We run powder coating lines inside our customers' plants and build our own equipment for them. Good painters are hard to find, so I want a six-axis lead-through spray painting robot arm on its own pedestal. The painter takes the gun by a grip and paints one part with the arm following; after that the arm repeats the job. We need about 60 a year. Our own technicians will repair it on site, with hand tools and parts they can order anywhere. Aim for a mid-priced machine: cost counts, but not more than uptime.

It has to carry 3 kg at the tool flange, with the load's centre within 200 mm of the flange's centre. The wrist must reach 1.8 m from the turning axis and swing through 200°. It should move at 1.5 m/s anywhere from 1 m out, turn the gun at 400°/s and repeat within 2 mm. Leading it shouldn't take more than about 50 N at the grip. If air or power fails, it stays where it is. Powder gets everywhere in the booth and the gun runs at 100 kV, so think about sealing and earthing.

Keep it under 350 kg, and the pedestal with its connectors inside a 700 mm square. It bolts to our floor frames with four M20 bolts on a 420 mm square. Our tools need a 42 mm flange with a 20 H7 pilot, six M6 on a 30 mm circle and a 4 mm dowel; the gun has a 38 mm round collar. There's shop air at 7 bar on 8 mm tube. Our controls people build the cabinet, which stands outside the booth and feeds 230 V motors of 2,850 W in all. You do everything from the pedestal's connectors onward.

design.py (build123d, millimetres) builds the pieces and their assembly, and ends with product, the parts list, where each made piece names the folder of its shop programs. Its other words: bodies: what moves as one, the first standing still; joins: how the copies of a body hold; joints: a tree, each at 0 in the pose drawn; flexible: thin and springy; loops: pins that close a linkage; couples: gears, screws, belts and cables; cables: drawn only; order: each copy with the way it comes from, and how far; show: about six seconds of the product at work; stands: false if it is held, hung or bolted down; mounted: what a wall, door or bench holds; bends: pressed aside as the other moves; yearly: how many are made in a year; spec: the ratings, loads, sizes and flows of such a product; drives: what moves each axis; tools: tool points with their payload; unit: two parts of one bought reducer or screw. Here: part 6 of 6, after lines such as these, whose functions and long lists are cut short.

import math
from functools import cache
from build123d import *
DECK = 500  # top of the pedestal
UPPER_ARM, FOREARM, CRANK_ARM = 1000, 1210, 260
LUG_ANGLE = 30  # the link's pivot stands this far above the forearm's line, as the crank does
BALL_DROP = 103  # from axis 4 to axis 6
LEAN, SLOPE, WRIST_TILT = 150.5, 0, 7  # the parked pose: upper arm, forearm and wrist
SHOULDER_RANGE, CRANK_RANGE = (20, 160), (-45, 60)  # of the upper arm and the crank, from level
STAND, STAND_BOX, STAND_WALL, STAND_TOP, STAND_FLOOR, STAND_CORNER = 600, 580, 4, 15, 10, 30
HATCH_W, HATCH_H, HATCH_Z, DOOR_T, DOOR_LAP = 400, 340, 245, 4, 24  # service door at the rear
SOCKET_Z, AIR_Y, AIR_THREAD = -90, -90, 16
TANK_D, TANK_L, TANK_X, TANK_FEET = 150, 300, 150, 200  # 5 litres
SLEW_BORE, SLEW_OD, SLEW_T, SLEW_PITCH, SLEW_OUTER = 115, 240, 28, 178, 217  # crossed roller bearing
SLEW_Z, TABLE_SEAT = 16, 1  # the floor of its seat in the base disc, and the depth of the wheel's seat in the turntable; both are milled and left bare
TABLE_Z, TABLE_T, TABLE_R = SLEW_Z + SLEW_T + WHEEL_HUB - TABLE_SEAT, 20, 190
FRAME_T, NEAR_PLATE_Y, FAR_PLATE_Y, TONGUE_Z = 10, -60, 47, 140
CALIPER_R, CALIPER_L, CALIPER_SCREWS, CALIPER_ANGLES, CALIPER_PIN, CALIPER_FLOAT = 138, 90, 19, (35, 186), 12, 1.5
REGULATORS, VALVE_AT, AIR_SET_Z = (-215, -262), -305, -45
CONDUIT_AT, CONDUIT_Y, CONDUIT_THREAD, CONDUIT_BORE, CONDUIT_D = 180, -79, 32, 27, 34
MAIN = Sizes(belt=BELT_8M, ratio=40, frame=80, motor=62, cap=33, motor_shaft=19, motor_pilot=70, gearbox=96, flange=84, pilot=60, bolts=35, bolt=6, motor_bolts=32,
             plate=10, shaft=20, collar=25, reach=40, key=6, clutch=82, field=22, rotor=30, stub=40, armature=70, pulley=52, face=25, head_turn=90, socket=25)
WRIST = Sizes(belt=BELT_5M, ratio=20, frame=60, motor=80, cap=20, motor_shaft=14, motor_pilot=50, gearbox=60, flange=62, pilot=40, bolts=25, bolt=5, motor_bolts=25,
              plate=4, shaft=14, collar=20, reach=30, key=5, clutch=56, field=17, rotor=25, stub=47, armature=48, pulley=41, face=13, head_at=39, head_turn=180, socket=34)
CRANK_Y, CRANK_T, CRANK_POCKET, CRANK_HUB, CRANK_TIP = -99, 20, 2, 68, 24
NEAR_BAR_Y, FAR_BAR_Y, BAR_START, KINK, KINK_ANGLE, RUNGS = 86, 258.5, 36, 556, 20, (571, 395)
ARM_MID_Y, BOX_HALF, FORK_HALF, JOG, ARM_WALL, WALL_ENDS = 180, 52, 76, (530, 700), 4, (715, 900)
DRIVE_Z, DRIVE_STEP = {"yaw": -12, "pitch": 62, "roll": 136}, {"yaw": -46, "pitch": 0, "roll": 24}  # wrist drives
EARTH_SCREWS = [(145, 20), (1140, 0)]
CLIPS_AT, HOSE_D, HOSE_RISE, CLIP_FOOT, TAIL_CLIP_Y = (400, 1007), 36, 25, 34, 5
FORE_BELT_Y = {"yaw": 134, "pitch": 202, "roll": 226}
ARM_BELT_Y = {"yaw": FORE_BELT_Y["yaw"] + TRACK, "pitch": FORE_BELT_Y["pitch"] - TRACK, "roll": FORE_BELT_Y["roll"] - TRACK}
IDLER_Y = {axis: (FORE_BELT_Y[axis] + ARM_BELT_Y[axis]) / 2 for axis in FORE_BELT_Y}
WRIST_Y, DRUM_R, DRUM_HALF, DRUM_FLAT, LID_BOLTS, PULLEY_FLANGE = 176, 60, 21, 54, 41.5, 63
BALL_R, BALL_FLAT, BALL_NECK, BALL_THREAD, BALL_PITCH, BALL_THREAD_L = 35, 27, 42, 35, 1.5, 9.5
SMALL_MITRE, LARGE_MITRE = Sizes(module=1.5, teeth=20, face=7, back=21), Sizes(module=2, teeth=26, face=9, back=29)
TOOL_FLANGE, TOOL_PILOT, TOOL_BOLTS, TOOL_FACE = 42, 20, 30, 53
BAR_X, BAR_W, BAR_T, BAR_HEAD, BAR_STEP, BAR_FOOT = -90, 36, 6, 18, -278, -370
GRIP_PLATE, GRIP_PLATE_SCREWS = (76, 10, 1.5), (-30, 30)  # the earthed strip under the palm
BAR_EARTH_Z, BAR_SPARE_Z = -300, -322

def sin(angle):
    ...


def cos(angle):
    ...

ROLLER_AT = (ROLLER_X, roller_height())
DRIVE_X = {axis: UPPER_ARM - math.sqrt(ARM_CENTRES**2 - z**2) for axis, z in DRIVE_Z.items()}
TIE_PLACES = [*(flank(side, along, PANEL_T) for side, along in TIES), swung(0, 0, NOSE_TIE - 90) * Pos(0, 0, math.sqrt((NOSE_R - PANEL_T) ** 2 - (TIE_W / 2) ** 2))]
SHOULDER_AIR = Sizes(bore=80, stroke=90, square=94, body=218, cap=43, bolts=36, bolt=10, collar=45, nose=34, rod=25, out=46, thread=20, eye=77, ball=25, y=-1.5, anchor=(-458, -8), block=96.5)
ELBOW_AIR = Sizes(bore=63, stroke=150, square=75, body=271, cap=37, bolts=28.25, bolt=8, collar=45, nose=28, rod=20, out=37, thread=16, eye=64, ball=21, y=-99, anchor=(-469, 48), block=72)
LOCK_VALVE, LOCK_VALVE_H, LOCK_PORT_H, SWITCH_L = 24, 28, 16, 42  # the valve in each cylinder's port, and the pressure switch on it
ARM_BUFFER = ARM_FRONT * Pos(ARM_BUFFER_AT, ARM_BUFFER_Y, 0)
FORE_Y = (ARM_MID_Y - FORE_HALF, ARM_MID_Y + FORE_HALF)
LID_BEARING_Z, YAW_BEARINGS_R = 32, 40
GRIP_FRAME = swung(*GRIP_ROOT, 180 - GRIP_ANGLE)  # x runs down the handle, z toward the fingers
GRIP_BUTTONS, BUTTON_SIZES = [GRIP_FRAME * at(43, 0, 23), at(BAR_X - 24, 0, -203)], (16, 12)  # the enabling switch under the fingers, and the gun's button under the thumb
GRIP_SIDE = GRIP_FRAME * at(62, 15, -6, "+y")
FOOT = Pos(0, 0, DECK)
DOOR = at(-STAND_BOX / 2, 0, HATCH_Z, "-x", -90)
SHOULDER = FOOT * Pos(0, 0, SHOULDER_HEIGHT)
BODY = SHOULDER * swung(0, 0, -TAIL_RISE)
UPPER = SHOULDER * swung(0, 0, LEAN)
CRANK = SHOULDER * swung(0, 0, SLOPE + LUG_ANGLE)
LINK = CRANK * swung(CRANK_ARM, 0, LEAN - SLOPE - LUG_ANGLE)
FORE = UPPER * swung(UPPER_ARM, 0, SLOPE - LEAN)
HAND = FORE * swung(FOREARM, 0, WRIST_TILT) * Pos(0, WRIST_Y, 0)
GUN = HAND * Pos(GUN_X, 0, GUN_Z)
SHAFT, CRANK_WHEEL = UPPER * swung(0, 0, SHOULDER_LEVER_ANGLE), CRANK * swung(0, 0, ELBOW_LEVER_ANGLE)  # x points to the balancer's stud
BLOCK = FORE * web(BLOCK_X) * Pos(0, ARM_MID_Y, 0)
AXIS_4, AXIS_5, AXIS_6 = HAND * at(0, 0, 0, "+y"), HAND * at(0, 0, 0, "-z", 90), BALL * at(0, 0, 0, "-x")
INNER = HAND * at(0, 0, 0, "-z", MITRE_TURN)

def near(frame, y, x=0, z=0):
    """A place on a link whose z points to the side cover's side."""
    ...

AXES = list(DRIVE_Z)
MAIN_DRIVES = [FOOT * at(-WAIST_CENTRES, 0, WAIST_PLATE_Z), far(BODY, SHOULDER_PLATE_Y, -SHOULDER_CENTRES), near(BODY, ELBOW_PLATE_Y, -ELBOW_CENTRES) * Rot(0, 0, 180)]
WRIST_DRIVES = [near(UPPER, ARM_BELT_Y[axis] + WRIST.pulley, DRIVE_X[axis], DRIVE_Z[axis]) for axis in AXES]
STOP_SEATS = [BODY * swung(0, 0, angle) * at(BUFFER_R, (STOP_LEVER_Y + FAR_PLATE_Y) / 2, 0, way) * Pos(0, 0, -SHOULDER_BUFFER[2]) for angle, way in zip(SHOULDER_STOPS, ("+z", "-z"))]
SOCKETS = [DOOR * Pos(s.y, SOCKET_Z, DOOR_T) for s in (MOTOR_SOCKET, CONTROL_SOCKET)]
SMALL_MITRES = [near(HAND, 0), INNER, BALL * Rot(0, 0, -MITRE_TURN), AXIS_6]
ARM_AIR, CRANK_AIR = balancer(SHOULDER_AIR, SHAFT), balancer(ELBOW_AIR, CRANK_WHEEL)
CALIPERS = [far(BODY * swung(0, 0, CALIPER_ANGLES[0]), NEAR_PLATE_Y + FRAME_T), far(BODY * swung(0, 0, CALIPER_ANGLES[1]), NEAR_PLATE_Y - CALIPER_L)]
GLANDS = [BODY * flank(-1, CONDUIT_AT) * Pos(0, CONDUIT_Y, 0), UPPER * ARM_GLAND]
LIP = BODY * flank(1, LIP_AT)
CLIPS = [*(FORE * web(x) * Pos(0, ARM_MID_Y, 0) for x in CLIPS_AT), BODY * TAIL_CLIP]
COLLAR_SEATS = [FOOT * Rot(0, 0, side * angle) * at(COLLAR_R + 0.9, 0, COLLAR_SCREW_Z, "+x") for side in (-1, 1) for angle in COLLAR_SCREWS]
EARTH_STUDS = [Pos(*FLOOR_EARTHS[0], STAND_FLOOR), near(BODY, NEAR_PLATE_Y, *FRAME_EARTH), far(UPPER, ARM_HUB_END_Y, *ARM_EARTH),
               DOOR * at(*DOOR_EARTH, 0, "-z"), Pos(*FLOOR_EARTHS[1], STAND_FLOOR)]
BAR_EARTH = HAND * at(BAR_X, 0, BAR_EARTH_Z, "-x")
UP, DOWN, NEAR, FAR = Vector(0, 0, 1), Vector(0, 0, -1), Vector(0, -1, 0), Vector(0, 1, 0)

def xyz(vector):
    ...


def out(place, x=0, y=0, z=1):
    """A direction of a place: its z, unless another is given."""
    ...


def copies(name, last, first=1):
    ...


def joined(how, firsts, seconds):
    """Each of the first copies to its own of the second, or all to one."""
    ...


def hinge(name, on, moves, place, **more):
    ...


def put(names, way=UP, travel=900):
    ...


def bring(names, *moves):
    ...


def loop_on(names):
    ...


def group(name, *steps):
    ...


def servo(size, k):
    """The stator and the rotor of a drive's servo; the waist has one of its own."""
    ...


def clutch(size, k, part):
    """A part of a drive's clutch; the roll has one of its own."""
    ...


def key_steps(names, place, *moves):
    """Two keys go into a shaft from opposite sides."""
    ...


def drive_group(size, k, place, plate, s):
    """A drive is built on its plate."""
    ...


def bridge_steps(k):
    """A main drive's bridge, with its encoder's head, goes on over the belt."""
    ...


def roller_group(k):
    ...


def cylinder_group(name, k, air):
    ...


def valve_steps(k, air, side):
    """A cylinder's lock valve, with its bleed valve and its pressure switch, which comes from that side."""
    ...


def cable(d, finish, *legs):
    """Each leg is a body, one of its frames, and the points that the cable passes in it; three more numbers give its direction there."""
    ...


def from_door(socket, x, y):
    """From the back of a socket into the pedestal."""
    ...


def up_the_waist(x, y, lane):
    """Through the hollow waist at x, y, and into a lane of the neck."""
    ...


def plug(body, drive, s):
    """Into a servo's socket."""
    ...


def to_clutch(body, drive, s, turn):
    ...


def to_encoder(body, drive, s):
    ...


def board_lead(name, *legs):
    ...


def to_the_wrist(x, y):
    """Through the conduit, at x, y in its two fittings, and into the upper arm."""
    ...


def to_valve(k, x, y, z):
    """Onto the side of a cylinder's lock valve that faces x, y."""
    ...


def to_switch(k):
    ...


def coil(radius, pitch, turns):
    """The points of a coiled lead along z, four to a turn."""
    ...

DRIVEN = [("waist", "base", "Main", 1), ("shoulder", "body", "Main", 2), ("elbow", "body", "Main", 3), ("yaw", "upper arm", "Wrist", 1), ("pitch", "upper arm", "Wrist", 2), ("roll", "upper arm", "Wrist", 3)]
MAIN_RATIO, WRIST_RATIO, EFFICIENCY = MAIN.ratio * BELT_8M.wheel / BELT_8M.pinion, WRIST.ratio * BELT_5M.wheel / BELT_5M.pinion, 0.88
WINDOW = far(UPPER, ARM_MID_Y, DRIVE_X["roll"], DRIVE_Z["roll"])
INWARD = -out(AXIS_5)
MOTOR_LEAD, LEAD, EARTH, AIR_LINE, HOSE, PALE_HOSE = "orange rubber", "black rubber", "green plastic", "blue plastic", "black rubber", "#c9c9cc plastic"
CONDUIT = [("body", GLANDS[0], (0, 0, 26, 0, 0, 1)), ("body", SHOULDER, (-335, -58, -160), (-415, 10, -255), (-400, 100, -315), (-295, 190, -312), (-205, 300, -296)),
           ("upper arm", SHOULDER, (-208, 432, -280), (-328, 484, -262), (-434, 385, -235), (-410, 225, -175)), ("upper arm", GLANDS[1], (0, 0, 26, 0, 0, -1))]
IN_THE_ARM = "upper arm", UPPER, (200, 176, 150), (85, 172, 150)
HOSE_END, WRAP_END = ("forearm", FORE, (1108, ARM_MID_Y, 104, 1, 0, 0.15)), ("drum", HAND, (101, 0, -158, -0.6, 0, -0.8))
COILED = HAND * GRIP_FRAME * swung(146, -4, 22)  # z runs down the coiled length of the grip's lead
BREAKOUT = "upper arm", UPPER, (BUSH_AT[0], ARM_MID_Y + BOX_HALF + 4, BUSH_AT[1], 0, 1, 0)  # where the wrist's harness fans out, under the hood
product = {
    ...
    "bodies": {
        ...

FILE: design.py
        "forearm": [*copies("Elbow housing", 2), *copies("Housing screw", 8), *copies("Housing nut", 8), *copies("Elbow bearing outer", 2), *copies("Link bearing outer", 2), "Link block-1",
            *copies("Block screw", 4), "Near forearm half-1", "Far forearm half-1", *copies("Web nut", 6), "Forearm panel-1", *copies("Edge screw", 26), "Rung guard-1",
            *copies("Rung guard screw", 4), *copies("Earth screw", 4), *copies("Earth nut", 4), *copies("Forearm belt", 3), *copies("Tension arm", 3), *copies("Tension washer", 6),
            *copies("Tension bolt", 4), *copies("Long tension bolt", 2), *copies("Tension spacer", 2), *copies("Tension nut", 6), *copies("Roller axle", 3),
            *copies("Roller bearing inner", 3), *copies("Roller circlip", 3), "Rung pad-1", *copies("Hose clip", 2), *copies("Clip screw", 2),
            *copies("Wrist flange", 2), *copies("Flange screw", 8), *copies("Flange nut", 8), *copies("Flange bearing outer", 2)],
        "yaw idler": ["Idler-1", "Idler bearing outer-1"],
        "pitch idler": ["Idler-2", "Idler bearing outer-2"],
        "roll idler": ["Idler-3", "Idler bearing outer-3"],
        "link": ["Near bar-1", "Far bar-1", "Link brace-1", "Long rung-1", "Short rung-1", "Link plug-1", "Link rod end-1", "Link nut-1", "Link pin-1", *copies("Pin cap", 3, 2),
            *copies("Pin cap screw", 3, 2), "Near link spacer-1", "Middle link spacer-1", "Far link spacer-1", *copies("Link bearing inner", 2), *copies("Link eye", 2)],
        **{f"{axis} roller": [f"Tension roller-{k}", f"Roller bearing outer-{k}"] for k, axis in enumerate(AXES, 1)},
        "cross shaft": [*copies("Flange bearing inner", 2), "Cross shaft-1", *copies("Cross shaft washer", 2), *copies("Cross shaft screw", 2), "Lid bearing inner-1",
            *copies("Gear bearing inner", 2), "Gear spacer-1", "Cross spacer-1", "Roll pulley-1", *copies("Roll key", 2), "Small mitre gear-1", "Mitre key-1", "Mitre key-5", *copies("Wrist shim", 3)],
        "drum": ["Drum-1", "Pitch pulley-1", *copies("Lid screw", 6), "Lid bearing outer-1", "Drum bearing outer-1", *copies("Yaw bearing outer", 2), "Yaw collar-1", *copies("Yaw collar screw", 2), "Yaw seal-1"],
        "yaw wheel": ["Drum bearing inner-1", "Side mitre gear-1", "Yaw pulley-1", *copies("Yaw pulley screw", 4), *copies("Gear bearing outer", 2)],
        "inner shaft": [*copies("Small mitre gear", 3, 2), *copies("Mitre key", 3, 2), *copies("Mitre key", 7, 6), *copies("Wrist shim", 5, 4), *copies("Mitre circlip", 2), "Inner shaft-1",
            *copies("Inner shaft bearing inner", 2)],
        "tool": ["Small mitre gear-4", "Mitre key-4", "Mitre key-8", "Tool spacer-1", "Tool washer-1", "Tool nut-1", *copies("Tool bearing inner", 2), "Tool shaft-1", "Tool bracket-1", *copies("Tool screw", 6), "Gun stem-1", "Gun bar-1",
            "Gun clamp-1", *copies("Clamp foot screw", 2), "Clamp screw-1", "Gun collar-1", "Gun barrel-1", "Gun sleeve-1", "Gun nozzle-1", "Teaching grip-1", *copies("Grip insert", 2),
            *copies("Grip screw", 2), "Grip button-1", "Enabling switch-1", "Grip plate-1", *copies("Grip plate screw", 2), "Tool dowel-1", "Holder earth screw-1", "Holder earth lug-1", "Holder earth nut-1"],
        "ball": [*copies("Yaw bearing inner", 2), "Yaw shaft-1", *copies("Yaw key", 2), *copies("Yaw shim", 2), "Yaw mitre gear-1", "Wrist ball-1", *copies("Ball key", 2), "Yaw nut-1",
            *copies("Inner shaft bearing outer", 2), "Ball cap-1", "Wrist nose-1", *copies("Tool bearing outer", 2)],
    },
    "joins": [
        *joined("weld", [*copies("Pedestal shell", 2), "Pedestal back-1"], ["Pedestal floor-1"]),
        *joined("weld", [*copies("Pedestal shell", 2), "Pedestal back-1"], ["Pedestal top-1"]),
        *joined("weld", [*copies("Pedestal shell", 2)], ["Pedestal back-1"]),
        [*copies("Pedestal shell", 2), "weld"],
        *joined("weld", ["Turntable-1", "Near plate-1", "Far plate-1"], ["Neck-1"]),
        *joined("weld", [*copies("Frame tie", 4), *copies("Tail cheek", 2), "Bearing boss-1"], ["Near plate-1"]),
        *joined("weld", [*copies("Frame tie", 4), *copies("Tail cheek", 2), *copies("Stop block", 2), "Bearing boss-2"], ["Far plate-1"]),
        ["Crank-1", "Crank hub-1", "weld"],
        *joined("weld", ["Disc hub-1", "Lever pad-1"], ["Stop lever-1"]),
        *joined("weld", ["Link plug-1", "Link brace-1", "Long rung-1", "Short rung-1"], ["Near bar-1"]),
        *joined("weld", ["Link brace-1", "Long rung-1"], ["Far bar-1"]),
        ["Short rung-1", "Link brace-1", "weld"],
        *joined("weld", copies("Link eye", 2), ["Near bar-1", "Far bar-1"]),
        *joined("weld", ["Arm doubler-1", "Arm front wall-1", "Arm rear wall-1", "Arm rib-1"], ["Arm near plate-1"]),
        *joined("weld", ["Arm front wall-1", "Arm rear wall-1", "Arm rib-1"], ["Arm far plate-1"]),
        ["Near forearm half-1", "Far forearm half-1", "weld"],
        *joined("weld", copies("Roller axle", 3), copies("Tension arm", 3)),
        *joined("weld", ["Tool bracket-1", "Gun bar-1"], ["Gun stem-1"]),
        ["Waist sleeve-1", "Waist bearing inner-1", "press"],
        *joined("press", copies("Waist buffer", 3), copies("Stop peg", 3)),
        *joined("press", copies("Arm stop buffer", 2), copies("Arm stop", 2)),
        *joined("press", copies("Hub dowel", 4), ["Main wheel-1", "Arm hub-1", "Arm hub-1", "Crank hub-1"]),
        ["Hub pin-1", "Shoulder shaft-1", "press"],
        ["Tool dowel-1", "Tool shaft-1", "press"],
        *joined("press", [*copies("Shoulder bearing cup", 2)], [*copies("Bearing boss", 2)]),
        *joined("press", [*copies("Shoulder seal", 2)], [*copies("Bearing boss", 2)]),
        *joined("press", copies("Inboard seal", 2), copies("Bearing boss", 2)),
        *joined("press", copies("Crank seal", 2), ["Crank hub-1"]),
        *joined("press", [*copies("Pivot bush", 4)], ["Shoulder pivot block-1", "Elbow pivot block-1"]),
        *joined("press", [*copies("Crank bearing outer", 2)], ["Crank hub-1"]),
        *joined("press", [*copies("Elbow bearing outer", 2)], [*copies("Elbow housing", 2)]),
        *joined("press", [*copies("Idler bearing outer", 3)], [*copies("Idler", 3)]),
        *joined("press", [*copies("Link bearing outer", 2)], ["Link block-1"]),
        *joined("press", copies("Pinion bearing outer", 3), copies("Main clutch pulley", 3)),
        *joined("glue", copies("Pinion bearing inner", 3), copies("Pinion bridge", 3)),  # medium-strength anaerobic retainer in 0.04 of play, so that no press force passes through the balls; it draws off for a belt change
        *joined("press", copies("Roller bearing outer", 3), copies("Tension roller", 3)),
        ["Yaw seal-1", "Yaw collar-1", "press"],
        *joined("press", [*copies("Flange bearing outer", 2)], [*copies("Wrist flange", 2)]),
        ["Lid bearing outer-1", "Pitch pulley-1", "press"],
        ["Drum bearing outer-1", "Drum-1", "press"],
        ["Drum bearing inner-1", "Side mitre gear-1", "press"],
        *joined("press", [*copies("Gear bearing outer", 2)], ["Side mitre gear-1"]),
        *joined("press", [*copies("Inner shaft bearing outer", 2)], ["Yaw shaft-1", "Yaw nut-1"]),
        *joined("press", [*copies("Tool bearing outer", 2)], ["Wrist nose-1"]),
        *joined("press", [*copies("Bracket nut", 12)], ["Arm far plate-1"]),
        *joined("press", [*copies("Housing nut", 4), *copies("Flange nut", 4), "Web nut-2", *copies("Web nut", 6, 4)], ["Near forearm half-1"]),
        *joined("press", [*copies("Housing nut", 8, 5), *copies("Flange nut", 8, 5), "Web nut-1", "Web nut-3"], ["Far forearm half-1"]),
        *joined("press", [*copies("Grip insert", 2)], ["Teaching grip-1"]),  # knurled, and melted in with a hot tip
        *joined("glue", ["Grip button-1", "Enabling switch-1"], ["Teaching grip-1"]),  # bedded in sealant, against the powder
        *joined("glue", ["Slot brush-1", "Cover seal-1", "Rung pad-1"], ["Nose panel-1", "Side cover-1", "Rung guard-1"]),
        *joined("snap", copies("Roller circlip", 3), copies("Roller axle", 3)),
        ["Cable bush-1", "Arm far plate-1", "snap"],
        *joined("snap", [*copies("Pivot circlip", 2)], ["Shoulder pivot-1", "Elbow pivot-1"]),
        *joined("snap", copies("Mitre circlip", 2), ["Inner shaft-1"]),
        ["Gun clamp-1", "Gun collar-1", "clamp"],
    ],
    "joints": [
        # The ranges of shoulder and elbow depend on each other: the controller keeps the upper arm 30 to 120.5 degrees behind the crank, which gives a reach of 2020 mm; each is listed from end to end
        # Led by hand, the link meets rubber at 25 degrees and just past 120.5, the parked pose; shoulder and crank meet buffers 1 degree past their ranges, and the waist 3 degrees past its own.
        # The controller keeps the gun clear of the arm and the pedestal too, and the hoses on the gun allow less than the two turns of yaw and roll
        hinge("waist", "base", "body", FOOT * Pos(0, 0, SLEW_Z + SLEW_T / 2), range=[-120, 120]),
        hinge("shoulder", "body", "upper arm", near(SHOULDER, 0), range=[end - LEAN for end in SHOULDER_RANGE]),
        hinge("elbow", "body", "crank", near(SHOULDER, CRANK_Y), range=[end - LUG_ANGLE - SLOPE for end in CRANK_RANGE], after={"shoulder": 90 - LEAN}),
        hinge("forearm", "upper arm", "forearm", near(FORE, ARM_MID_Y)),
        hinge("link", "forearm", "link", near(LINK, ARM_MID_Y, UPPER_ARM)),
        hinge("pitch", "forearm", "drum", near(HAND, 0), range=[-20 - WRIST_TILT, 200 - WRIST_TILT]),
        hinge("yaw", "drum", "ball", AXIS_5 * Pos(0, 0, YAW_BEARINGS_R + 7), range=[-360, 360]),
        hinge("roll", "ball", "tool", AXIS_6 * Pos(0, 0, BALL_FLAT), range=[-360, 360]),
        hinge("yaw wheel", "drum", "yaw wheel", near(HAND, -LARGE_MITRE.back)),
        hinge("inner shaft", "ball", "inner shaft", INNER * Pos(0, 0, BALL_DROP / 2)),
        hinge("cross shaft", "yaw wheel", "cross shaft", near(HAND, -LARGE_MITRE.back)),
        *[hinge(f"{axis} roller", "forearm", f"{axis} roller", near(FORE, FORE_BELT_Y[axis], *ROLLER_AT)) for axis in AXES],
        *[hinge(f"{axis} idler", "upper arm", f"{axis} idler", near(FORE, IDLER_Y[axis])) for axis in AXES],
        *[hinge(f"{axis} pinion", on, f"{axis} pinion", drive) for (axis, on, _, _), drive in zip(DRIVEN, MAIN_DRIVES + WRIST_DRIVES)],
        *[hinge(f"{axis} rotor", on, f"{axis} rotor", drive * Pos(0, 0, -100)) for (axis, on, _, _), drive in zip(DRIVEN, MAIN_DRIVES + WRIST_DRIVES)],
        *[joint for name, c, air in (("shoulder", SHOULDER_AIR, ARM_AIR), ("elbow", ELBOW_AIR, CRANK_AIR)) for joint in (
            hinge(f"{name} barrel", "body", f"{name} barrel", near(air.pivot, 0)),
            {"name": f"{name} rod", "type": "slide", "on": f"{name} barrel", "moves": f"{name} rod", "at": xyz(air.rod.position), "axis": xyz(out(air.rod)), "range": [round(-air.out, 2), round(c.stroke - air.out, 2)]})],
    ],
    "loops": [
        {"between": ["link", "crank"], "at": xyz(near(CRANK, NEAR_BAR_Y, CRANK_ARM).position), "axis": xyz(NEAR)},
        {"between": ["shoulder rod", "upper arm"], "at": xyz(ARM_AIR.eye.position), "axis": xyz(NEAR)},
        {"between": ["elbow rod", "crank"], "at": xyz(CRANK_AIR.eye.position), "axis": xyz(NEAR)},
    ],
    "bends": [["Slot brush-1", "Crank-1"]],
    "couples": [
        # The clutches are drawn engaged, each as one body with its gearbox's carrier; in teaching, the pulley turns freely on its rotor
        {"follows": "waist pinion", "drive": "waist", "between": ["Main clutch pulley-1", "Main wheel-1"], "belt": "Waist belt-1"},
        {"follows": "shoulder pinion", "drive": "shoulder", "between": ["Main clutch pulley-2", "Main wheel-2"], "belt": "Shoulder belt-1"},
        {"follows": "elbow pinion", "drive": "elbow", "between": ["Main clutch pulley-3", "Main wheel-3"], "belt": "Elbow belt-1"},
        {"follows": "yaw wheel", "drive": "yaw", "ratio": -1, "between": ["Side mitre gear-1", "Yaw mitre gear-1"]},
        {"follows": "inner shaft", "drive": "roll", "ratio": 1, "between": ["Small mitre gear-3", "Small mitre gear-4"]},
        {"follows": "cross shaft", "drive": "inner shaft", "ratio": -1, "between": ["Small mitre gear-1", "Small mitre gear-2"]},
        {"follows": "yaw idler", "drive": "yaw wheel", "between": ["Idler-1", "Yaw pulley-1"], "belt": "Forearm belt-1"},
        {"follows": "pitch idler", "drive": "pitch", "between": ["Idler-2", "Pitch pulley-1"], "belt": "Forearm belt-2"},
        {"follows": "roll idler", "drive": "cross shaft", "between": ["Idler-3", "Roll pulley-1"], "belt": "Forearm belt-3"},
        *[{"follows": f"{axis} roller", "drive": f"{axis} idler", "between": [f"Tension roller-{k}", f"Idler-{k}"], "belt": f"Forearm belt-{k}", "crossed": True} for k, axis in enumerate(AXES, 1)],
        *[{"follows": f"{axis} pinion", "drive": f"{axis} idler", "between": [clutch("Wrist", k, "clutch pulley"), f"Idler-{k}"], "belt": f"{axis.title()} arm belt-1"} for k, axis in enumerate(AXES, 1)],
        *[{"follows": f"{axis} rotor", "drive": f"{axis} pinion", "ratio": (MAIN if size == "Main" else WRIST).ratio, "between": [f"{size} gearbox sun-{k}", f"{size} gearbox carrier-{k}"], "unit": True}
          for axis, _, size, k in DRIVEN],
    ],
    "drives": [
        # The parallel link hands the forearm's moment to the crank. With 3 kg and no air, the shoulder carries 211 N m and the elbow 135; full speed in 0.5 s adds 101 and 76, and asks 270 of the waist.
        # The balancers, at about 4.7 and 5 bar, leave about 30 N m at most; the calipers hold 300.
        # At 600 N m a belt pulls 5.2 kN: 3.8 kN on the bridge's bearing and 1.4 kN on the gearbox's shaft. The link then bears up to 4.6 kN, and a crank bearing 16 kN of the 37 that it can.
        # Tied by its cheeks, the tail bears about 100 MPa under the elbow's belt, whose pinion gives 0.16 mm and 0.08 degrees.
        # The link's pin bears 96 N m, 122 MPa, and the worse of its bearings 3.2 kN of the 5 that it can.
        # The elbow's caliper brakes with 2.4 kN; its pins, held at both ends, bear 18 N m each, 130 MPa.
        # In a runaway a buffer takes the shoulder's 60 J in 12 mm at 11 kN; with the drive still pushing, in 17 mm at 19 kN. That is 9 degrees past the range, and the piston has room for 10.5.
        # The waist's brake gives 410 N m, more than the ramp by which the controller nears the range's end. In a runaway, two buffers take its 142 J in 15 mm, at 600 N m on pegs that hold 1400.
        *[{"joint": axis, "by": servo(size, k), "rated": round(2.4 * MAIN_RATIO * EFFICIENCY), "peak": 600, "speed": 120, "brake": True} for axis, _, size, k in DRIVEN[:3]],
        # The wrist's servos give 19 N m at the joint, and their brakes 21; current limits keep yaw and roll within what their mitre gears bear, and their pairs of keys under 90 MPa.
        # The roll's clutch slips at 10 N m at the joint, 260 MPa in the gears' teeth and 105 on the keys, whatever the brake or a knock asks; the ring encoder, on the joint's side, keeps the position.
        # The tool's bearings act 25 mm apart and bear 2.5 kN each, 63 N m in all, against 22 at the pitch's peak.
        *[{"joint": axis, "by": servo("Wrist", k), "rated": rated, "peak": peak, "speed": 540, "brake": True, "with": past}
          for (axis, _, _, k), (rated, peak, past) in zip(DRIVEN[3:], ((11, 16, "pitch"), (round(0.64 * WRIST_RATIO * EFFICIENCY), 30, "elbow"), (7, 8.5, "yaw")))],
    ],
    "tools": [{"on": "Tool shaft-1", "at": xyz((AXIS_6 * Pos(0, 0, TOOL_FACE)).position), "payload_kg": 3}],
    # Supply, all from the control cabinet, which has the breakers, through two sockets of different shells on the pedestal's door:
    #   motor rail, 230 V three-phase from six servo drives: 4.2 A (12.6 peak) to each main servo, 1.6 A (4.8 peak) to each wrist servo;
    #     each hybrid cable has three phases, earth and the motor encoder's pair, and those of waist and wrist a pair for the servo's brake (24 V 0.4 A, from its drive's brake output).
    #   earth, 4 mm2, from a 23 A contact of the motor socket to a stud each on pedestal, shoulder frame and upper arm, and on to the forearm;
    #     a strap of 4 mm2, long enough to set the door down, joins the door's own stud, and with it both sockets' shells, to a second stud on the pedestal.
    #     a core of the grip's lead earths the grip's plate and the holder's stud, from which a wire goes on to the gun.
    #   24 V, 5 A, by the control cable to the junction board and its fuse: three switches release the shoulder's and elbow's clutches (2.4 A), the wrist's clutches (1.2 A)
    #     and, through the valve (0.1 A), the calipers. The waist's clutch (1.2 A) and encoder have leads of their own from the control socket.
    #   the two pressure switches lie in series with the valve's coil, and each also goes to an input of the controller.
    #   5 V, 0.3 A, from the board's converter to five encoder heads, whose signals go back by the control cable.
    #   the grip's enabling switch (two safety inputs) and button (a 24 V input), and the gun (10 V, 18 kHz), have their own leads to the cabinet, outside the arm.
    #   air, 7 bar: inlet with its non-return valve, tank, then a regulator and a lock valve for each balancer, and the brake valve for both calipers and the lock valves' pilots.
    # Each pressure switch is set 0.5 bar under its regulator. If a cylinder loses that much, a ninth of its pull, the calipers close and the lock valves shut the air in, whatever the controller asks.
    # For service, shut off the air and open the bleed valve on each cylinder: it empties the cylinder past its lock valve, while the calipers stay shut.
    # With the arm parked a key reaches both behind the side cover; in any other pose the tail panel comes off for the shoulder's.
    # In teaching the drives' torque is safely off, and clutches and calipers are released only while the enabling switch is held at its middle position.
    # The stop button and the booth's doors brake the servos, then cut the drives and the 24 V. Without power the clutches engage, and the calipers and the servos' brakes hold all six axes.
    # The leads are tied to frame and arm every 100 mm, and the black hose is a sleeve round the pale one and the gun's lead; ties and spiral wrap are drawn as plain runs
    "cables": [
        cable(10, MOTOR_LEAD, from_door(0, -8, -8), ("base", FOOT, (-190, 20, -310), (-205, 130, -200)), plug("base", MAIN_DRIVES[0], MAIN)),
        cable(10, MOTOR_LEAD, from_door(0, 8, -8), *up_the_waist(-25, -25, (-25, -72)), ("body", BODY, (14, -83, -130), (-120, -98, -112), (-284, -112, -96), (-400, -112, -94), (-480, -110, -93)), plug("body", MAIN_DRIVES[1], MAIN)),
        cable(10, MOTOR_LEAD, from_door(0, 8, 8), *up_the_waist(0, 25, (0, 25)), ("body", BODY, (50, 10, -140), (-10, 8, -140), (-160, 8, -116), (-260, 26, -108), (-410, 32, -88), (-560, 33, -88), (-600, 32, -84)), plug("body", MAIN_DRIVES[2], MAIN)),
        cable(16, MOTOR_LEAD, from_door(0, -8, 8), *up_the_waist(0, -30, (0, -72)), ("body", BODY, (30, -72, -112), (-70, -76, -92), (-150, CONDUIT_Y, -88)), *to_the_wrist(-4.5, 0), IN_THE_ARM, BREAKOUT),  # three of 7 mm in a braid
        cable(CONDUIT_D, HOSE, *CONDUIT),
        *[cable(7, MOTOR_LEAD, BREAKOUT, ("upper arm", UPPER, *way), plug("upper arm", drive, WRIST))
          for drive, way in zip(WRIST_DRIVES, ([(45, 275, 110), (65, 284, 10)], [(50, 290, 130), (80, 325, 75)], [(55, 295, 145), (92, 345, 136)]))],
        *[cable(4, LEAD, ("upper arm", UPPER, (85, 172, 150, -1, 0, -1), (DRIVE_X[axis] - 70, ARM_BELT_Y[axis] + 8, DRIVE_Z[axis] + side)), end)
          for axis, drive in zip(AXES[:2], WRIST_DRIVES) for side, end in ((0, to_encoder("upper arm", drive, WRIST)), (20, to_clutch("upper arm", drive, WRIST, 152)))],
        *[cable(4, LEAD, ("upper arm", UPPER, (85, 172, 150, -1, 0, -1), (DRIVE_X["roll"] - 44, ARM_BELT_Y["roll"] - 6, DRIVE_Z["roll"] + side, 0, 1, 0)), ("upper arm", WRIST_DRIVES[2] * Rot(0, 0, turn), end))
          for side, turn, end in ((0, WRIST.head_turn, (WRIST.head_at + 2, 0, WRIST.rotor + 8, 0, 0, -1)), (26, 146, (WRIST.clutch / 2, 0, WRIST.field / 2 + 2, -1, 0, 0)))],
        board_lead("supply", ("body", BODY, (-312, -128, -88), (-240, -112, -92), (-100, -88, -88), (45, -88, -108)), ("body", FOOT, (25, -72, TONGUE_Z + 15, 0, 0, -1), (25, -25, TABLE_Z - 20, 0, 0, -1)),
                   ("base", FOOT, (25, -25, -140, 0, 0, -1)), ("base", SOCKETS[1], (0, 8, -18, 0, 0, 1))),
        board_lead("control", ("body", BODY, (-335, -126, -96), (-240, -122, -100), (-100, -105, -98), (35, -96, -112)), ("body", FOOT, (13, -78, TONGUE_Z + 15, 0, 0, -1), (13, -38, TABLE_Z - 20, 0, 0, -1)),
                   ("base", FOOT, (13, -38, -140, 0, 0, -1)), ("base", SOCKETS[1], (0, -12, -18, 0, 0, 1))),
        cable(4, LEAD, from_door(1, 8, -6), ("base", FOOT, (-170, 0, -300), (-148, 0, -200, 0, 0, 1), (-148, 0, -30, 0, 0, 1), (-148, 0, 8, 0, 0, 1)), to_clutch("base", MAIN_DRIVES[0], MAIN, 0)),
        cable(4, LEAD, from_door(1, -8, -6), ("base", FOOT, (-150, 60, -220), (-148, 22, -30, 0, 0, 1), (-148, 22, 18, 0, 0, 1), (-160, 52, 38), (-186, 74, 40), (-212, 76, 41)), to_encoder("base", MAIN_DRIVES[0], MAIN)),
        board_lead("wrist", ("body", BODY, (-362, -130, -72), (-300, -132, -76), (-250, -100, -86), (-215, -84, -98)), *to_the_wrist(8, 3.5), IN_THE_ARM),
        board_lead("shoulder encoder", ("body", BODY, (-425, -120, -76), (-475, -112, -68), (-500, -80, -62), (-510, -55, -62), (-524, 0, -72), (-532, 52, -70, 0, 1, 0), (-539, 66, -69)), to_encoder("body", MAIN_DRIVES[1], MAIN)),
        board_lead("shoulder clutch", ("body", BODY, (-436, -116, -68), (-472, -108, -58), (-488, -80, -55), (-490, -55, -55), (-492, -10, -66), (-490, 12, -77), (-487, 34, -74), (-488, 39, -48)), to_clutch("body", MAIN_DRIVES[1], MAIN, 35)),
        board_lead("elbow encoder", ("body", BODY, (-460, -122, -80), (-520, -124, -72), (-588, -130, -68)), to_encoder("body", MAIN_DRIVES[2], MAIN)),
        board_lead("elbow clutch", ("body", BODY, (-470, -125, -50), (-560, -125, -52)), to_clutch("body", MAIN_DRIVES[2], MAIN, 160)),
        board_lead("valve", ("body", BODY, (-336, -115, -42), (VALVE_AT - 9, -114, AIR_SET_Z, 1, 0, 0))),
        board_lead("shoulder pressure", ("body", BODY, (-368, -120, -50), (-320, -112, -72), (-250, -78, -92), (-208, -55, -106, 0.3, 1, 0), (-236, -44, -119), (-272, -42, -120), (-338, -24, -102)), to_switch(0)),
        board_lead("elbow pressure", ("body", BODY, (-350, -118, -24), (-300, -110, -8)), to_switch(1)),
        cable(4, EARTH, from_door(0, 0, 0), ("base", FOOT, (-200, -20, -380), (-215, 110, -470)), ("base", EARTH_STUDS[0], (6, 0, 3, -1, 0, 0))),
        cable(4, EARTH, ("base", EARTH_STUDS[3], (0, 6, 3, 0, 1, 0.5)), ("base", FOOT, (-235, -150, -400), (-150, -190, -440), (-120, -130, -465), (-190, -110, -478)), ("base", EARTH_STUDS[4], (6, 0, 3, -1, 0, 0))),  # the door's strap
        cable(4, EARTH, ("base", EARTH_STUDS[0], (6, 0, 3, 1, 0, 0.2)), ("base", FOOT, (-100, 60, -400)), *up_the_waist(-35, -5, (-40, -68)), ("body", BODY, (10, -67, -130)), ("body", EARTH_STUDS[1], (6, 0, 3, -1, 0, 0))),
        cable(4, EARTH, ("body", EARTH_STUDS[1], (-6, 0, 3, -1, 0, 0.1)), ("body", BODY, (-150, CONDUIT_Y + 4, -100)), *to_the_wrist(7.5, -4), IN_THE_ARM, ("upper arm", UPPER, (60, 156, 70)),
              ("upper arm", EARTH_STUDS[2], (0, -6, 3, 0, 1, 0))),
        cable(4, EARTH, ("upper arm", EARTH_STUDS[2], (6, 0, 3, 1, 0.3, 0.3)), ("upper arm", UPPER, (96, 154, 0), (105, 162, -55), (170, 168, -76), (290, 168, -40), (420, 168, 0), (860, 168, 10), (UPPER_ARM, 168, 30)),
              ("forearm", FORE, (-29, 168, 8), (0, 168, 30), (110, 160, 24)),  # round the outside of the elbow's shaft, so that it slackens as the arm unfolds
              ("forearm", FORE, (EARTH_SCREWS[0][0], FORE_Y[0] + 8, EARTH_SCREWS[0][1], 0, -1, 0))),
        cable(8, AIR_LINE, ("base", DOOR, (AIR_Y, SOCKET_Z, DOOR_T - 14, 0, 0, -1)), ("base", FOOT, (40, 70, -230), (TANK_X, 40, STAND_FLOOR + TANK_D + 35 - DECK, 0, 0, -1))),
        cable(8, AIR_LINE, ("base", FOOT, (TANK_X, -40, STAND_FLOOR + TANK_D + 35 - DECK, 0, 0, 1)), *up_the_waist(35, -5, (42, -68)), ("body", BODY, (50, -68, -88), (-100, -68, -78), (REGULATORS[0] + 19, -80, AIR_SET_Z - 8, -1, 0, 0))),
        *[cable(8, AIR_LINE, ("body", BODY, (a, -80, AIR_SET_Z, -1, 0, 0), (b, -80, AIR_SET_Z, -1, 0, 0))) for a, b in ((REGULATORS[0] - 19, REGULATORS[1] + 19), (REGULATORS[1] - 19, VALVE_AT + 11))],
        cable(6, AIR_LINE, ("body", BODY, (REGULATORS[0], -72, AIR_SET_Z - 19, 0, 0, -1), (-195, -55, -107, 0, 1, 0), (-212, -12, -108)), to_valve(0, -1, 0, LOCK_PORT_H - 6)),
        cable(6, AIR_LINE, ("body", BODY, (REGULATORS[1] + 14, -72, AIR_SET_Z + 19, 0, 0, 1), (-236, -66, 10), (-214, -65, 24)), to_valve(1, 0, 1, LOCK_PORT_H - 6)),
        cable(4, AIR_LINE, ("body", BODY, (VALVE_AT + 7, -79, AIR_SET_Z - 19, 0, 0, -1), (-245, -73, -98), (-209, -55, -112, 0.3, 1, 0), (-220, -16, -118)), to_valve(0, -1, 0, LOCK_PORT_H + 6)),
        cable(4, AIR_LINE, ("body", BODY, (VALVE_AT, -79, AIR_SET_Z + 19, 0, 0, 1), (-275, -72, -4), (-215, -68, 4)), to_valve(1, 0, 1, LOCK_PORT_H + 6)),
        cable(6, AIR_LINE, ("body", BODY, (VALVE_AT, -86, AIR_SET_Z - 19, 0, 0, -1), (-250, -118, -84), (-160, -110, -86)), ("body", CALIPERS[1], (CALIPER_R - 14, -27, 50, 0, 1, 0))),
        cable(6, AIR_LINE, ("body", BODY, (VALVE_AT, -72, AIR_SET_Z - 19, 0, 0, -1), (-240, -68, -104), (-203, -55, -118, 0.3, 1, 0), (-120, -10, -122), (0, -2, -140), (105, 10, -75), (132, 14, 10)),
              ("body", CALIPERS[0], (CALIPER_R - 14, 27, 64, 0, -1, 0))),
        # From the forearm's first clip to the tail's, the hose is 2.6 m long and hangs in a loop behind the parked arm; at full reach it needs 2.4 m
        cable(HOSE_D, HOSE, ("forearm", FORE, (1108, ARM_MID_Y, 104, -1, 0, -0.15)), ("forearm", CLIPS[1], (0, 0, HOSE_RISE, -1, 0, 0)), ("forearm", CLIPS[0], (0, 0, HOSE_RISE, -1, 0, 0)),
              ("forearm", FORE, (225, ARM_MID_Y, 176, -1, 0, 0), (85, 245, 135)), ("upper arm", SHOULDER, (-940, 330, 470), (-1130, 430, 100), (-1070, 540, -260), (-870, 490, -410), (-790, 300, -210)),
              ("body", SHOULDER, (-815, 160, 10), (-725, 115, 152, 0.8, -0.15, 0.6)), ("body", CLIPS[2], (0, 0, HOSE_RISE, -1, 0, 0))),
        cable(24, PALE_HOSE, ("body", CLIPS[2], (0, 0, HOSE_RISE, -1, 0, 0)), ("body", SHOULDER, (-652, -66, 105), (-745, -50, -84)), ("base", FOOT, (-815, -50, 55), (-1000, 20, 12 - DECK, -1, 0.3, 0))),
        cable(26, PALE_HOSE, HOSE_END, ("drum", HAND, (140, 0, -45, 0, 0, -1)), WRAP_END),
        cable(30, HOSE, HOSE_END, ("forearm", FORE, (1165, ARM_MID_Y - 1, 109, 1, 0, 0))),  # the sleeve's cuff
        cable(28, HOSE, ("drum", HAND, (115, 0, -136, -0.48, 0, -0.88)), WRAP_END),  # tape on the end of the spiral wrap
        cable(20, PALE_HOSE, WRAP_END, ("tool", HAND, (30, 0, -225, -0.7, 0, -0.7)), ("tool", GUN, (6, 0, 36, 0, 0, -1))),
        cable(8, LEAD, ("forearm", FORE, (1108, ARM_MID_Y, 96, 1, 0, 0.1)), ("drum", HAND, (132, 0, -45, 0, 0, -1)), ("tool", HAND, (12, 0, -215, -0.7, 0, -0.7)), ("tool", GUN, (-12, 0, 34, 0, 0, -1))),
        *[cable(3, LEAD, ("tool", HAND * place, (0, 0, -10, 0, 0, -1), (0, 0, -19, 0, 0, -1)), ("tool", HAND * GRIP_FRAME, (x, 0, -4, 1, 0, 0), (110, 0, -4, 1, 0, 0))) for place, x in zip(GRIP_BUTTONS, (60, 0))],
        cable(2.5, EARTH, ("tool", HAND * GRIP_SIDE, (GRIP_PLATE_SCREWS[1] - 6, 0, 0, 0, 0, -1), (GRIP_PLATE_SCREWS[1] - 6, 0, -9, 0, 0, -1)), ("tool", HAND * GRIP_FRAME, (110, 0, -4, 1, 0, 0))),
        cable(2.5, EARTH, ("tool", HAND * GRIP_FRAME, (110, 0, -4, -1, 0, 0), (-16, 0, -5, -1, 0, 0)), ("tool", HAND, (BAR_X - 14, 0, BAR_STEP + 30, 0, 0, -1), (BAR_X - 14, 0, BAR_STEP, 0, 0, -1)), ("tool", BAR_EARTH, (5, 0, 1.5, -1, 0, -0.3))),
        cable(2.5, EARTH, ("tool", BAR_EARTH, (0, 5, 1.5, 0, 1, 0.1)), ("tool", HAND, (BAR_X + 3, BAR_W / 2 + 7, BAR_EARTH_Z - 8)), ("tool", GUN, (-6, 14, 24, 0, 0, -1))),
        cable(6, LEAD, ("tool", HAND * GRIP_FRAME, (110, 0, -4, 1, 0, 0), (134, 0, -4, 1, 0, 0)), ("tool", COILED * Pos(4, 0, 8), *coil(8, 9, 14)),
              ("base", SHOULDER, (135, WRIST_Y, 150), (195, WRIST_Y, -40), (312, WRIST_Y, -335), (335, WRIST_Y, -570), (460, WRIST_Y, -844, 1, 0, 0))),
        cable(12, LEAD, ("base", SHOULDER, (135, WRIST_Y, 150), (195, WRIST_Y, -40), (312, WRIST_Y, -335), (335, WRIST_Y, -570), (460, WRIST_Y, -844, 1, 0, 0))),  # its sleeve, where it trails
    ],
    "order": [
        # Every screw and thread gets medium thread locker, and the dowels and the wrist's keyed seats retaining compound. Bores and seats in weldments are cut after welding.
        # The taper roller bearings are packed with grease for life between their seals, and the crank's and the tool shaft's spacers are faced to give their pairs a light preload.
        # The belts are endless: each is hung over its wheels before the piece that closes its loop goes on, and tensioned at the step that lists it as wound
        put(["Pedestal floor-1"]),
        put(["Earth lug-1", "Earth lug-5"]),
        put(["Earth stud-1", "Earth stud-5"]),
        put(["Pedestal shell-1"]),
        put(["Pedestal shell-2"]),
        put(["Pedestal back-1"]),
        put(["Pedestal top-1"]),
        bring(["Air tank-1"], UP * 90, out(DOOR) * 700),
        bring([*copies("Tank screw", 4)], UP * 200, out(DOOR) * 700),
        group("frame",
              put(["Turntable-1"]),
              put(["Neck-1"]),
              group("cheeks", put(["Near plate-1"]), put([*copies("Frame tie", 4), *copies("Tail cheek", 2)], FAR),
                    group("far plate", put(["Far plate-1"]), put(copies("Stop block", 2), NEAR)), put(["@far plate"], FAR), put(["Bearing boss-1"], NEAR), put(["Bearing boss-2"], FAR)),
              put(["@cheeks"]),
              put(["Stop peg-1"], DOWN),
              put(["Peg screw-1"], UP, 100),
              put(["Waist buffer-1"], DOWN)),
        drive_group("Main", 1, MAIN_DRIVES[0], "Slide plate-1", MAIN),
        group("foot",
              put(["Base disc-1"]),
              put(["Waist bearing outer-1", "Waist bearing inner-1"]),
              put([*copies("Waist bearing screw", 12)]),
              put(["Waist sleeve-1"], DOWN),
              put(["Main wheel-1"]),
              put(["Hub dowel-1"]),
              put(["@main drive 1"], DOWN),
              put([*copies("Slide washer", 4)], DOWN),
              put([*copies("Waist slide screw", 4)], DOWN),
              loop_on(["Waist belt-1"]),
              *bridge_steps(1),
              put([*copies("Stop peg", 3, 2)]),
              put([*copies("Buffer screw", 2)], DOWN),
              put(copies("Waist buffer", 3, 2)),
              put(["@frame"]),
              put([*copies("Turntable screw", 12)], DOWN)),
        put(["@foot"]),
        put([*copies("Base screw", 8)]),
        put(["Near foot cover-1"], NEAR),
        put(["Far foot cover-1"], FAR),
        put([*copies("Dome screw", 6)]),
        *[put([name], out(place)) for name, place in zip([*copies("Collar screw", 4)], COLLAR_SEATS)],
        group("door",
              put(["Connector door-1"]),
              put(["Motor socket-1", "Panel socket-1", "Air inlet-1"], out(DOOR)),
              put([*copies("Socket screw", 4), *copies("Panel socket screw", 4)], out(DOOR)),
              put(["Earth lug-4"], -out(DOOR)),
              put(["Earth stud-4"], -out(DOOR)),
              put(["Air inlet nut-1"], -out(DOOR))),
        put(["@door"], out(DOOR)),
        put([*copies("Door screw", 8)], out(DOOR)),

        *[group(f"stop {k}", put([f"Arm stop-{k}"]), put([f"Arm stop buffer-{k}"], NEAR)) for k in (1, 2)],
        put(["@stop 1", "@stop 2"], NEAR),
        bring(copies("Arm stop screw", 2), FAR * 45, out(BODY) * 300),
        bring(["Shoulder buffer-1"], NEAR * 40, out(BODY) * 300),
        bring(["Shoulder buffer-2"], NEAR * 40, out(BODY) * 400),
        bring(["Shoulder buffer screw-1"], out(STOP_SEATS[0]) * 60, out(BODY) * 300),
        bring(["Shoulder buffer screw-2"], out(STOP_SEATS[1]) * 60, NEAR * 30, out(BODY) * 400),
        # Cups and seals are pressed into the open bosses; the plain shaft then slides through sleeves, cones and disc hub, and the hub is pinned from outside
        put(["Inboard seal-2"], FAR),
        put(["Shoulder bearing cup-2", "Shoulder bearing cone-2"], FAR),
        put(["Shoulder seal-2"], FAR),
        put(["Far sleeve-1"], FAR),
        put(["Inboard seal-1"], NEAR),
        put(["Shoulder bearing cup-1", "Shoulder bearing cone-1"], NEAR),
        put(["Shoulder seal-1"], NEAR),
        put(["Near sleeve-1"], NEAR),
        group("shoulder disc",
              put(["Disc hub-1"]),
              put(["Stop lever-1"], FAR),
              put(["Lever pad-1"], FAR),
              put(["Brake disc-1"], NEAR),
              put([*copies("Disc screw", 6)], NEAR),
              put(["Shoulder stud-1"], FAR),
              put(["Stud foot screw-1"], NEAR),
              put(["Shoulder rod end-1", "Shoulder rod ball-1"], FAR),
              put(["Stud washer-1"], FAR),
              put(["Stud screw-1"], FAR)),
        bring(["@shoulder disc"], out(BODY, -25, 0, 0), out(BODY, -115, 0, 18), out(BODY, -80, 0, 50), out(BODY) * 400),
        group("shoulder shaft",
              put(["Shoulder shaft-1"]),
              put(["Shoulder key-1"], out(SHAFT, 1, 0, 0)),
              put(["Arm hub-1"], NEAR),
              put(["Hub dowel-2"], NEAR),
              put(["Hub dowel-3"], FAR),
              put(["Main wheel-2"], NEAR),
              put([*copies("Shoulder wheel screw", 12)], NEAR)),
        put(["@shoulder shaft"], FAR),
        put(["Hub pin-1"], out(SHAFT, -1, 0, 0)),
        put(["Brake caliper-1", *copies("Caliper pin", 2)], out(CALIPERS[0], 1, 0, 0)),
        put([*copies("Caliper screw", 2)], NEAR),
        put(["Earth lug-2"], NEAR),
        put(["Earth stud-2"], NEAR),
        put(["Elbow pivot-1"], NEAR),
        put(["Stud foot screw-3"], FAR),
        cylinder_group("Shoulder", 1, ARM_AIR),
        bring(["@shoulder balancer"], out(ARM_AIR.barrel) * -45, out(BODY) * -17, out(ARM_AIR.barrel) * -700),  # between the tail's cheeks
        put(["Shoulder pivot-1"], NEAR),
        put(["Pivot circlip-1"], FAR),
        *valve_steps(1, ARM_AIR, -out(BODY)),
        drive_group("Main", 2, MAIN_DRIVES[1], "Slide plate-2", MAIN),
        put([*copies("Shoulder slide spacer", 4)], NEAR),
        put(["@main drive 2"], NEAR),
        put([*copies("Slide washer", 8, 5)], NEAR),
        put([*copies("Shoulder slide screw", 4)], NEAR),
        drive_group("Main", 3, MAIN_DRIVES[2], "Slide plate-3", MAIN),
        put([*copies("Elbow slide spacer", 4)], NEAR),
        put(["@main drive 3"], NEAR),
        put([*copies("Slide washer", 12, 9)], NEAR),
        put([*copies("Elbow slide screw", 4)], NEAR),
        group("nose panel", put(["Nose panel-1"]), put(["Slot brush-1"], -out(BODY, cos(30), 0, sin(30)))),
        put(["@nose panel"], out(BODY, cos(30), 0, sin(30))),
        put([*copies("Panel screw", 6, 5)], out(BODY * TIE_PLACES[-1])),
        cylinder_group("Elbow", 2, CRANK_AIR),
        group("elbow rod end", put(["Elbow stud-1"]), put(["Elbow rod end-1", "Elbow rod ball-1"], FAR), put(["Stud washer-2"], FAR), put(["Stud screw-2"], FAR), put(["@elbow balancer"], -out(CRANK_AIR.barrel))),
        put(["@elbow rod end"], NEAR),
        put(["Pivot circlip-2"], NEAR),
        *valve_steps(2, CRANK_AIR, NEAR),
        group("crank",
              put(["Crank hub-1"]),
              put(["Crank-1"], out(CRANK, 1, 0, 0)),
              put(["Crank bearing inner-1", "Crank bearing outer-1"], FAR),
              put(["Crank spacer-1"], NEAR),
              put(["Crank bearing inner-2", "Crank bearing outer-2"], NEAR),
              put(["Crank seal-1"], FAR),
              put(["Crank seal-2"], NEAR),
              put(["Hub dowel-4"], NEAR),
              put(["Crank pin-1"], FAR),
              put(["Crank cap-1"], NEAR),
              put(["Crank screw-1"], NEAR)),
        put(["@crank"], NEAR),
        put(["Seal collar-1"], NEAR),
        put(["Shoulder nut-1"], NEAR),
        put(["Brake disc-2"], NEAR),
        put(["Stud foot screw-2"], NEAR),
        put(["Main wheel-3"], NEAR),
        put([*copies("Elbow wheel screw", 6)], NEAR),
        bring(["Brake caliper-2", *copies("Caliper pin", 4, 3)], out(CALIPERS[1], 45, -25, 0), NEAR * 300),
        put([*copies("Caliper screw", 4, 3)], FAR),
        put(["Caliper carrier-1"], NEAR),
        put([*copies("Carrier screw", 2), *copies("Caliper end screw", 2)], NEAR),
        put([*copies("Air regulator", 2), "Brake valve-1", "Board box-1", *copies("Cover post", 6)], NEAR),
        put([*copies("Air set screw", 6), *copies("Board post", 4)], NEAR),
        put(["Junction board-1"], NEAR),
        put([*copies("Board screw", 4)], NEAR),
        put(["Board box lid-1"], NEAR),
        put(copies("Box lid screw", 4), NEAR),
        loop_on(["Shoulder belt-1", "Elbow belt-1"]),
        *bridge_steps(2),
        *bridge_steps(3),
        put(["Lip seal-1"], out(LIP)),
        group("tail",
              put(["Tail panel-1"]),
              put(["Conduit gland-1"], out(GLANDS[0])),
              bring(["Gland nut-1"], out(GLANDS[0]) * -40, NEAR * 100),
              put(["Hose clip-3"], out(CLIPS[2])),
              put(["Clip screw-3"], out(CLIPS[2])),
              put(["Clip nut-1"], -out(CLIPS[2]), 40)),
        put(["@tail"], out(BODY, -1, 0, 0)),
        put([*copies("Panel screw", 4)], out(BODY * TIE_PLACES[0]), 60),
        put([*copies("Lip screw", 3)], out(LIP, 1, 0, 0), 100),
        put([*copies("Lip nut", 3)], out(LIP, -1, 0, 0)),
        put(["Belt guard-1", "Wheel guard-1"], FAR),
        put([*copies("Guard screw", 9)], FAR),
        group("side cover", put(["Side cover-1"]), put(["Cover seal-1"], FAR)),
        put(["@side cover"], NEAR),
        put([*copies("Cover screw", 6)], NEAR),
        group("upper arm",
              put(["Arm near plate-1"]),
              put(["Arm doubler-1"], FAR),
              put(["Arm front wall-1"], FAR),
              put(["Arm rear wall-1"], FAR),
              put(["Arm rib-1"], FAR),
              group("far side", put(["Arm far plate-1"]), put([*copies("Bracket nut", 12)], NEAR)),
              put(["@far side"], FAR),
              put(["Link buffer-1"], out(UPPER * ARM_BUFFER)),
              bring(["Link buffer nut-1"], out(UPPER * ARM_BUFFER) * -40, out(UPPER, 600, 0, 0)),
              put(["Conduit gland-2"], out(GLANDS[1])),
              bring(["Gland nut-2"], out(GLANDS[1]) * -20, WINDOW.position - (GLANDS[1] * Pos(0, 0, -26)).position, FAR * 200)),
        put(["@upper arm"], FAR),
        put([*copies("Arm screw", 12), "Earth lug-3"], FAR),
        put(["Earth stud-3", "Cable bush-1"], FAR),
        *[drive_group("Wrist", k, place, f"{axis.title()} bracket-1", WRIST) for k, (axis, place) in enumerate(zip(AXES, WRIST_DRIVES), 1)],
        *[put([f"@wrist drive {k}"], FAR) for k in (1, 2, 3)],
        put([*copies("Bracket washer", 12)], FAR),
        put([*copies("Bracket screw", 12)], FAR),
        group("nose",
              put(["Wrist nose-1"]),
              put(["Tool bearing inner-2", "Tool bearing outer-2"], out(AXIS_6)),
              group("tool shaft", put(["Tool shaft-1"]), put(["Tool dowel-1"], out(AXIS_6))),
              put(["@tool shaft"], out(AXIS_6)),
              put(["Tool spacer-1"], -out(AXIS_6)),
              put(["Tool bearing inner-1", "Tool bearing outer-1"], -out(AXIS_6)),
              *key_steps(["Mitre key-4", "Mitre key-8"], AXIS_6, out(AXIS_6) * -40),
              put(["Small mitre gear-4"], -out(AXIS_6)),
              put(["Tool washer-1"], -out(AXIS_6)),
              put(["Tool nut-1"], -out(AXIS_6))),
        group("inner shaft",
              put(["Inner shaft-1"]),
              *key_steps(["Mitre key-3", "Mitre key-7"], INNER, INWARD * -40),
              put(["Small mitre gear-3"], -INWARD),
              put(["Mitre circlip-2"], -INWARD),
              put(["Wrist shim-5"], INWARD)),
        group("yaw nut", put(["Yaw nut-1"]), put(["Inner shaft bearing inner-2", "Inner shaft bearing outer-2"], -INWARD)),
        group("yaw collar", put(["Yaw collar-1"]), put(["Yaw seal-1"], -INWARD)),
        group("yaw shaft",
              put(["Yaw shaft-1"]),
              put(["Inner shaft bearing inner-1", "Inner shaft bearing outer-1"], INWARD),
              *key_steps(copies("Yaw key", 2), AXIS_5, INWARD * -80),
              put(["Yaw mitre gear-1"], -INWARD),
              put(["Yaw shim-1"], -INWARD)),
        group("cross shaft", put(["Cross shaft-1"]), *key_steps(["Mitre key-1", "Mitre key-5"], SMALL_MITRES[0], NEAR * 80), put(["Small mitre gear-1"], NEAR), put(["Wrist shim-1"], NEAR)),
        group("side gear",
              put(["Side mitre gear-1"]),
              put(["Gear bearing inner-1", "Gear bearing outer-1"], FAR),
              put(["Gear spacer-1"], NEAR),
              put(["Gear bearing inner-2", "Gear bearing outer-2"], NEAR),
              put(["Drum bearing inner-1", "Drum bearing outer-1"], NEAR)),
        group("lid", put(["Pitch pulley-1"]), put(["Lid bearing inner-1", "Lid bearing outer-1"], FAR)),
        group("wrist",
              put(["Drum-1"]),
              put(["Yaw bearing inner-1", "Yaw bearing outer-1"], -INWARD),
              put(["Yaw bearing inner-2", "Yaw bearing outer-2"], -INWARD),
              bring(["@yaw shaft"], INWARD * 41, FAR * 100),
              put(["Yaw shim-2"], -INWARD),
              *key_steps(copies("Ball key", 2), AXIS_5, INWARD * -40),
              put(["@yaw collar"], -INWARD),
              put([*copies("Yaw collar screw", 2)], -INWARD),
              put(["Wrist ball-1"], -INWARD),
              put(["@yaw nut"], -INWARD),  # to 10 kN, which closes the matched pair to its preload
              put(["@inner shaft"], -INWARD),
              put(["@nose"], out(AXIS_6)),
              put(["Ball cap-1"], -INWARD),
              bring(["Wrist shim-4"], INWARD * 20, FAR * 100),
              *key_steps(["Mitre key-2", "Mitre key-6"], INNER, INWARD * 18, FAR * 100),
              bring(["Small mitre gear-2"], INWARD * 20, FAR * 100),
              bring(["Mitre circlip-1"], INWARD * 10, FAR * 100),
              put(["@cross shaft"], NEAR),
              put(["@side gear"], NEAR),
              put(["Yaw pulley-1"], NEAR),
              put([*copies("Yaw pulley screw", 4)], NEAR),
              put(["Cross spacer-1"], NEAR),
              put(["@lid"], FAR),
              put([*copies("Lid screw", 6)], FAR),
              put(["Wrist shim-2"], FAR),
              put(["Roll key-1"], out(HAND, 1, 0, 0)),
              put(["Roll key-2"], out(HAND, -1, 0, 0)),
              put(["Roll pulley-1"], FAR),
              put(["Wrist shim-3"], FAR)),
        *[group(f"idler {k}", put([f"Idler-{k}"]), put([f"Idler bearing inner-{k}", f"Idler bearing outer-{k}"], FAR)) for k in (1, 2, 3)],
        group("elbow shaft",
              put(["Elbow shaft-1"]),
              *[put([name], FAR) for name in ("Outer idler spacer-1", "@idler 1", "Long idler spacer-1", "@idler 2", "Short idler spacer-1", "@idler 3", "Outer idler spacer-2")]),
        *[roller_group(k) for k in (1, 2, 3)],
        group("link block",
              put(["Link block-1"]),
              put(["Link bearing inner-1", "Link bearing outer-1"], NEAR),
              put(["Middle link spacer-1"], FAR),
              put(["Link bearing inner-2", "Link bearing outer-2"], FAR)),
        *[group(f"housing {k}", put([f"Elbow housing-{k}"]), put([f"Elbow bearing inner-{k}", f"Elbow bearing outer-{k}"], way)) for k, way in ((1, NEAR), (2, FAR))],
        *[group(f"flange {k}", put([f"Wrist flange-{k}"]), put([f"Flange bearing inner-{k}", f"Flange bearing outer-{k}"], way)) for k, way in ((1, FAR), (2, NEAR))],
        group("forearm",
              put(["Near forearm half-1"]),
              put(["Far forearm half-1"], FAR),
              put([*copies("Web nut", 6)], -out(BLOCK)),
              bring([*copies("Housing nut", 4), *copies("Flange nut", 4)], FAR * 20, DOWN * 200),
              bring([*copies("Housing nut", 8, 5), *copies("Flange nut", 8, 5)], NEAR * 20, DOWN * 200),
              put([*copies("Earth screw", 2)], NEAR),
              put([*copies("Earth screw", 4, 3)], FAR),
              bring([*copies("Earth nut", 2)], FAR * 20, DOWN * 200),
              bring([*copies("Earth nut", 4, 3)], NEAR * 20, DOWN * 200),
              put(["@elbow shaft"], out(FORE, -1, 0, 0)),
              put(["@wrist"], out(FORE, 1, 0, 0)),
              put(["@housing 1", "@flange 1"], NEAR),
              put(["@housing 2", "@flange 2"], FAR),
              put([*copies("Housing screw", 4), *copies("Flange screw", 4), "Cross shaft washer-1"], NEAR),
              put([*copies("Housing screw", 8, 5), *copies("Flange screw", 8, 5), "Cross shaft washer-2"], FAR),
              put(["Cross shaft screw-1"], NEAR),
              put(["Cross shaft screw-2"], FAR),
              put(["@tensioner 1", "@tensioner 3"], DOWN),
              put(["Tension washer-1", "Tension washer-3"], NEAR),
              put(["Tension washer-2", "Tension washer-4"], FAR),
              put(["Tension bolt-1", "Tension bolt-3"], NEAR),
              put(["Tension bolt-2", "Tension bolt-4"], FAR),
              bring(["Tension nut-1", "Tension nut-3"], FAR * 20, DOWN * 200),
              bring(["Tension nut-2", "Tension nut-4"], NEAR * 20, DOWN * 200),
              put(copies("Tension washer", 6, 5), FAR),
              put(copies("Long tension bolt", 2), FAR),
              bring(copies("Tension spacer", 2), NEAR * 40, DOWN * 200),
              bring(["@tensioner 2"], NEAR * 20, DOWN * 200),
              bring(copies("Tension nut", 6, 5), NEAR * 20, DOWN * 200),
              loop_on([*copies("Forearm belt", 3)]),
              put(["Forearm panel-1"], DOWN),
              put(["Rung guard-1"], DOWN),
              put(["Rung pad-1"], DOWN),
              put([*copies("Edge screw", 13), *copies("Rung guard screw", 2)], NEAR),
              put([*copies("Edge screw", 26, 14), *copies("Rung guard screw", 4, 3)], FAR),
              put(["@link block", *copies("Hose clip", 2)], out(BLOCK)),
              put([*copies("Block screw", 4), *copies("Clip screw", 2)], out(BLOCK))),
        put(["@forearm"]),
        put(copies("Fork shim", 2), out(UPPER, 1, 0, 0)),
        put(["Elbow cap-1"], NEAR),
        put(["Elbow cap-2"], FAR),
        put(["Elbow cap screw-1"], NEAR),
        put(["Elbow cap screw-2"], FAR),
        loop_on(["Yaw arm belt-1", "Pitch arm belt-1", "Roll arm belt-1"]),
        put(["Motor hood-1"], FAR),
        put([*copies("Hood screw", 6)], FAR),
        group("link",
              put(["Near bar-1"]),
              put(["Link plug-1"], out(LINK, -1, 0, 0)),
              put(["Long rung-1", "Short rung-1"], FAR),
              put(["Link brace-1"], FAR),
              put(["Far bar-1"], FAR),
              put(copies("Link eye", 2), out(LINK, 1, 0, 0)),
              group("rod end", put(["Link rod end-1", "Link rod ball-1"]), put(["Link nut-1"], out(LINK, 1, 0, 0))),
              put(["@rod end"], out(LINK, -1, 0, 0))),
        bring(["@link"], FAR * 17, out(LINK) * 25, out(LINK, -700, 0, 0)),
        put(["Near link spacer-1", "Far link spacer-1"]),
        put(["Link pin-1"], FAR),
        put(["Pin cap-2"], NEAR),
        put(["Pin cap-1", "Pin cap-3"], FAR),
        put(["Pin cap screw-2"], NEAR),
        put(["Pin cap screw-1", "Pin cap screw-3"], FAR),
        group("grip",
              put(["Teaching grip-1"]),
              put([*copies("Grip insert", 2)], out(HAND, 1, 0, 0)),
              *[put([name], out(HAND * place)) for name, place in zip(("Enabling switch-1", "Grip button-1"), GRIP_BUTTONS)],
              put(["Grip plate-1"], FAR),
              put(copies("Grip plate screw", 2), FAR)),
        group("gun holder", put(["Tool bracket-1"]), put(["Gun stem-1"], -INWARD), put(["Gun bar-1"], -INWARD), put(["Gun clamp-1"], out(HAND, 1, 0, 0)), put([*copies("Clamp foot screw", 2)], out(HAND, -1, 0, 0))),
        put(["@gun holder"], out(AXIS_6), 100),
        put([*copies("Tool screw", 6)], out(AXIS_6), 100),
        put(["@grip"], out(AXIS_6), 60),
        put([*copies("Grip screw", 2)], out(HAND, 1, 0, 0)),
        put(["Holder earth screw-1"], -out(BAR_EARTH)),
        put(["Holder earth lug-1"], out(BAR_EARTH), 30),
        put(["Holder earth nut-1"], out(BAR_EARTH), 30),
        put(["Gun collar-1", "Gun barrel-1", "Gun sleeve-1", "Gun nozzle-1"], -INWARD, 60),
        put(["Clamp screw-1"], out(HAND, 1, 0, 0)),
    ],
    "show": [
        {"move": {"shoulder": -61, "elbow": -35, "pitch": 88}, "seconds": 1.6},
        {"move": {"waist": 45, "yaw": -45}, "seconds": 0.8},
        {"move": {"waist": -80, "yaw": 60, "shoulder": -68, "elbow": -45, "pitch": 98, "roll": 90}, "seconds": 1.5},
        {"move": {"waist": 45, "yaw": -45, "shoulder": -85, "elbow": -60, "pitch": 113, "roll": -90}, "seconds": 1.5},
        {"move": {"waist": 0, "yaw": 0, "roll": 0, "shoulder": 0, "elbow": 0, "pitch": 0}, "seconds": 1.6},
    ],
    "stands": False,
    "mounted": ["Pedestal floor-1"],
    "spec": {"grams": 305000, "volts": 230, "watts": 2850, "mates": [["Tool shaft-1", "PCD 30"], ["Pedestal floor-1", "holes 420"]]},
}
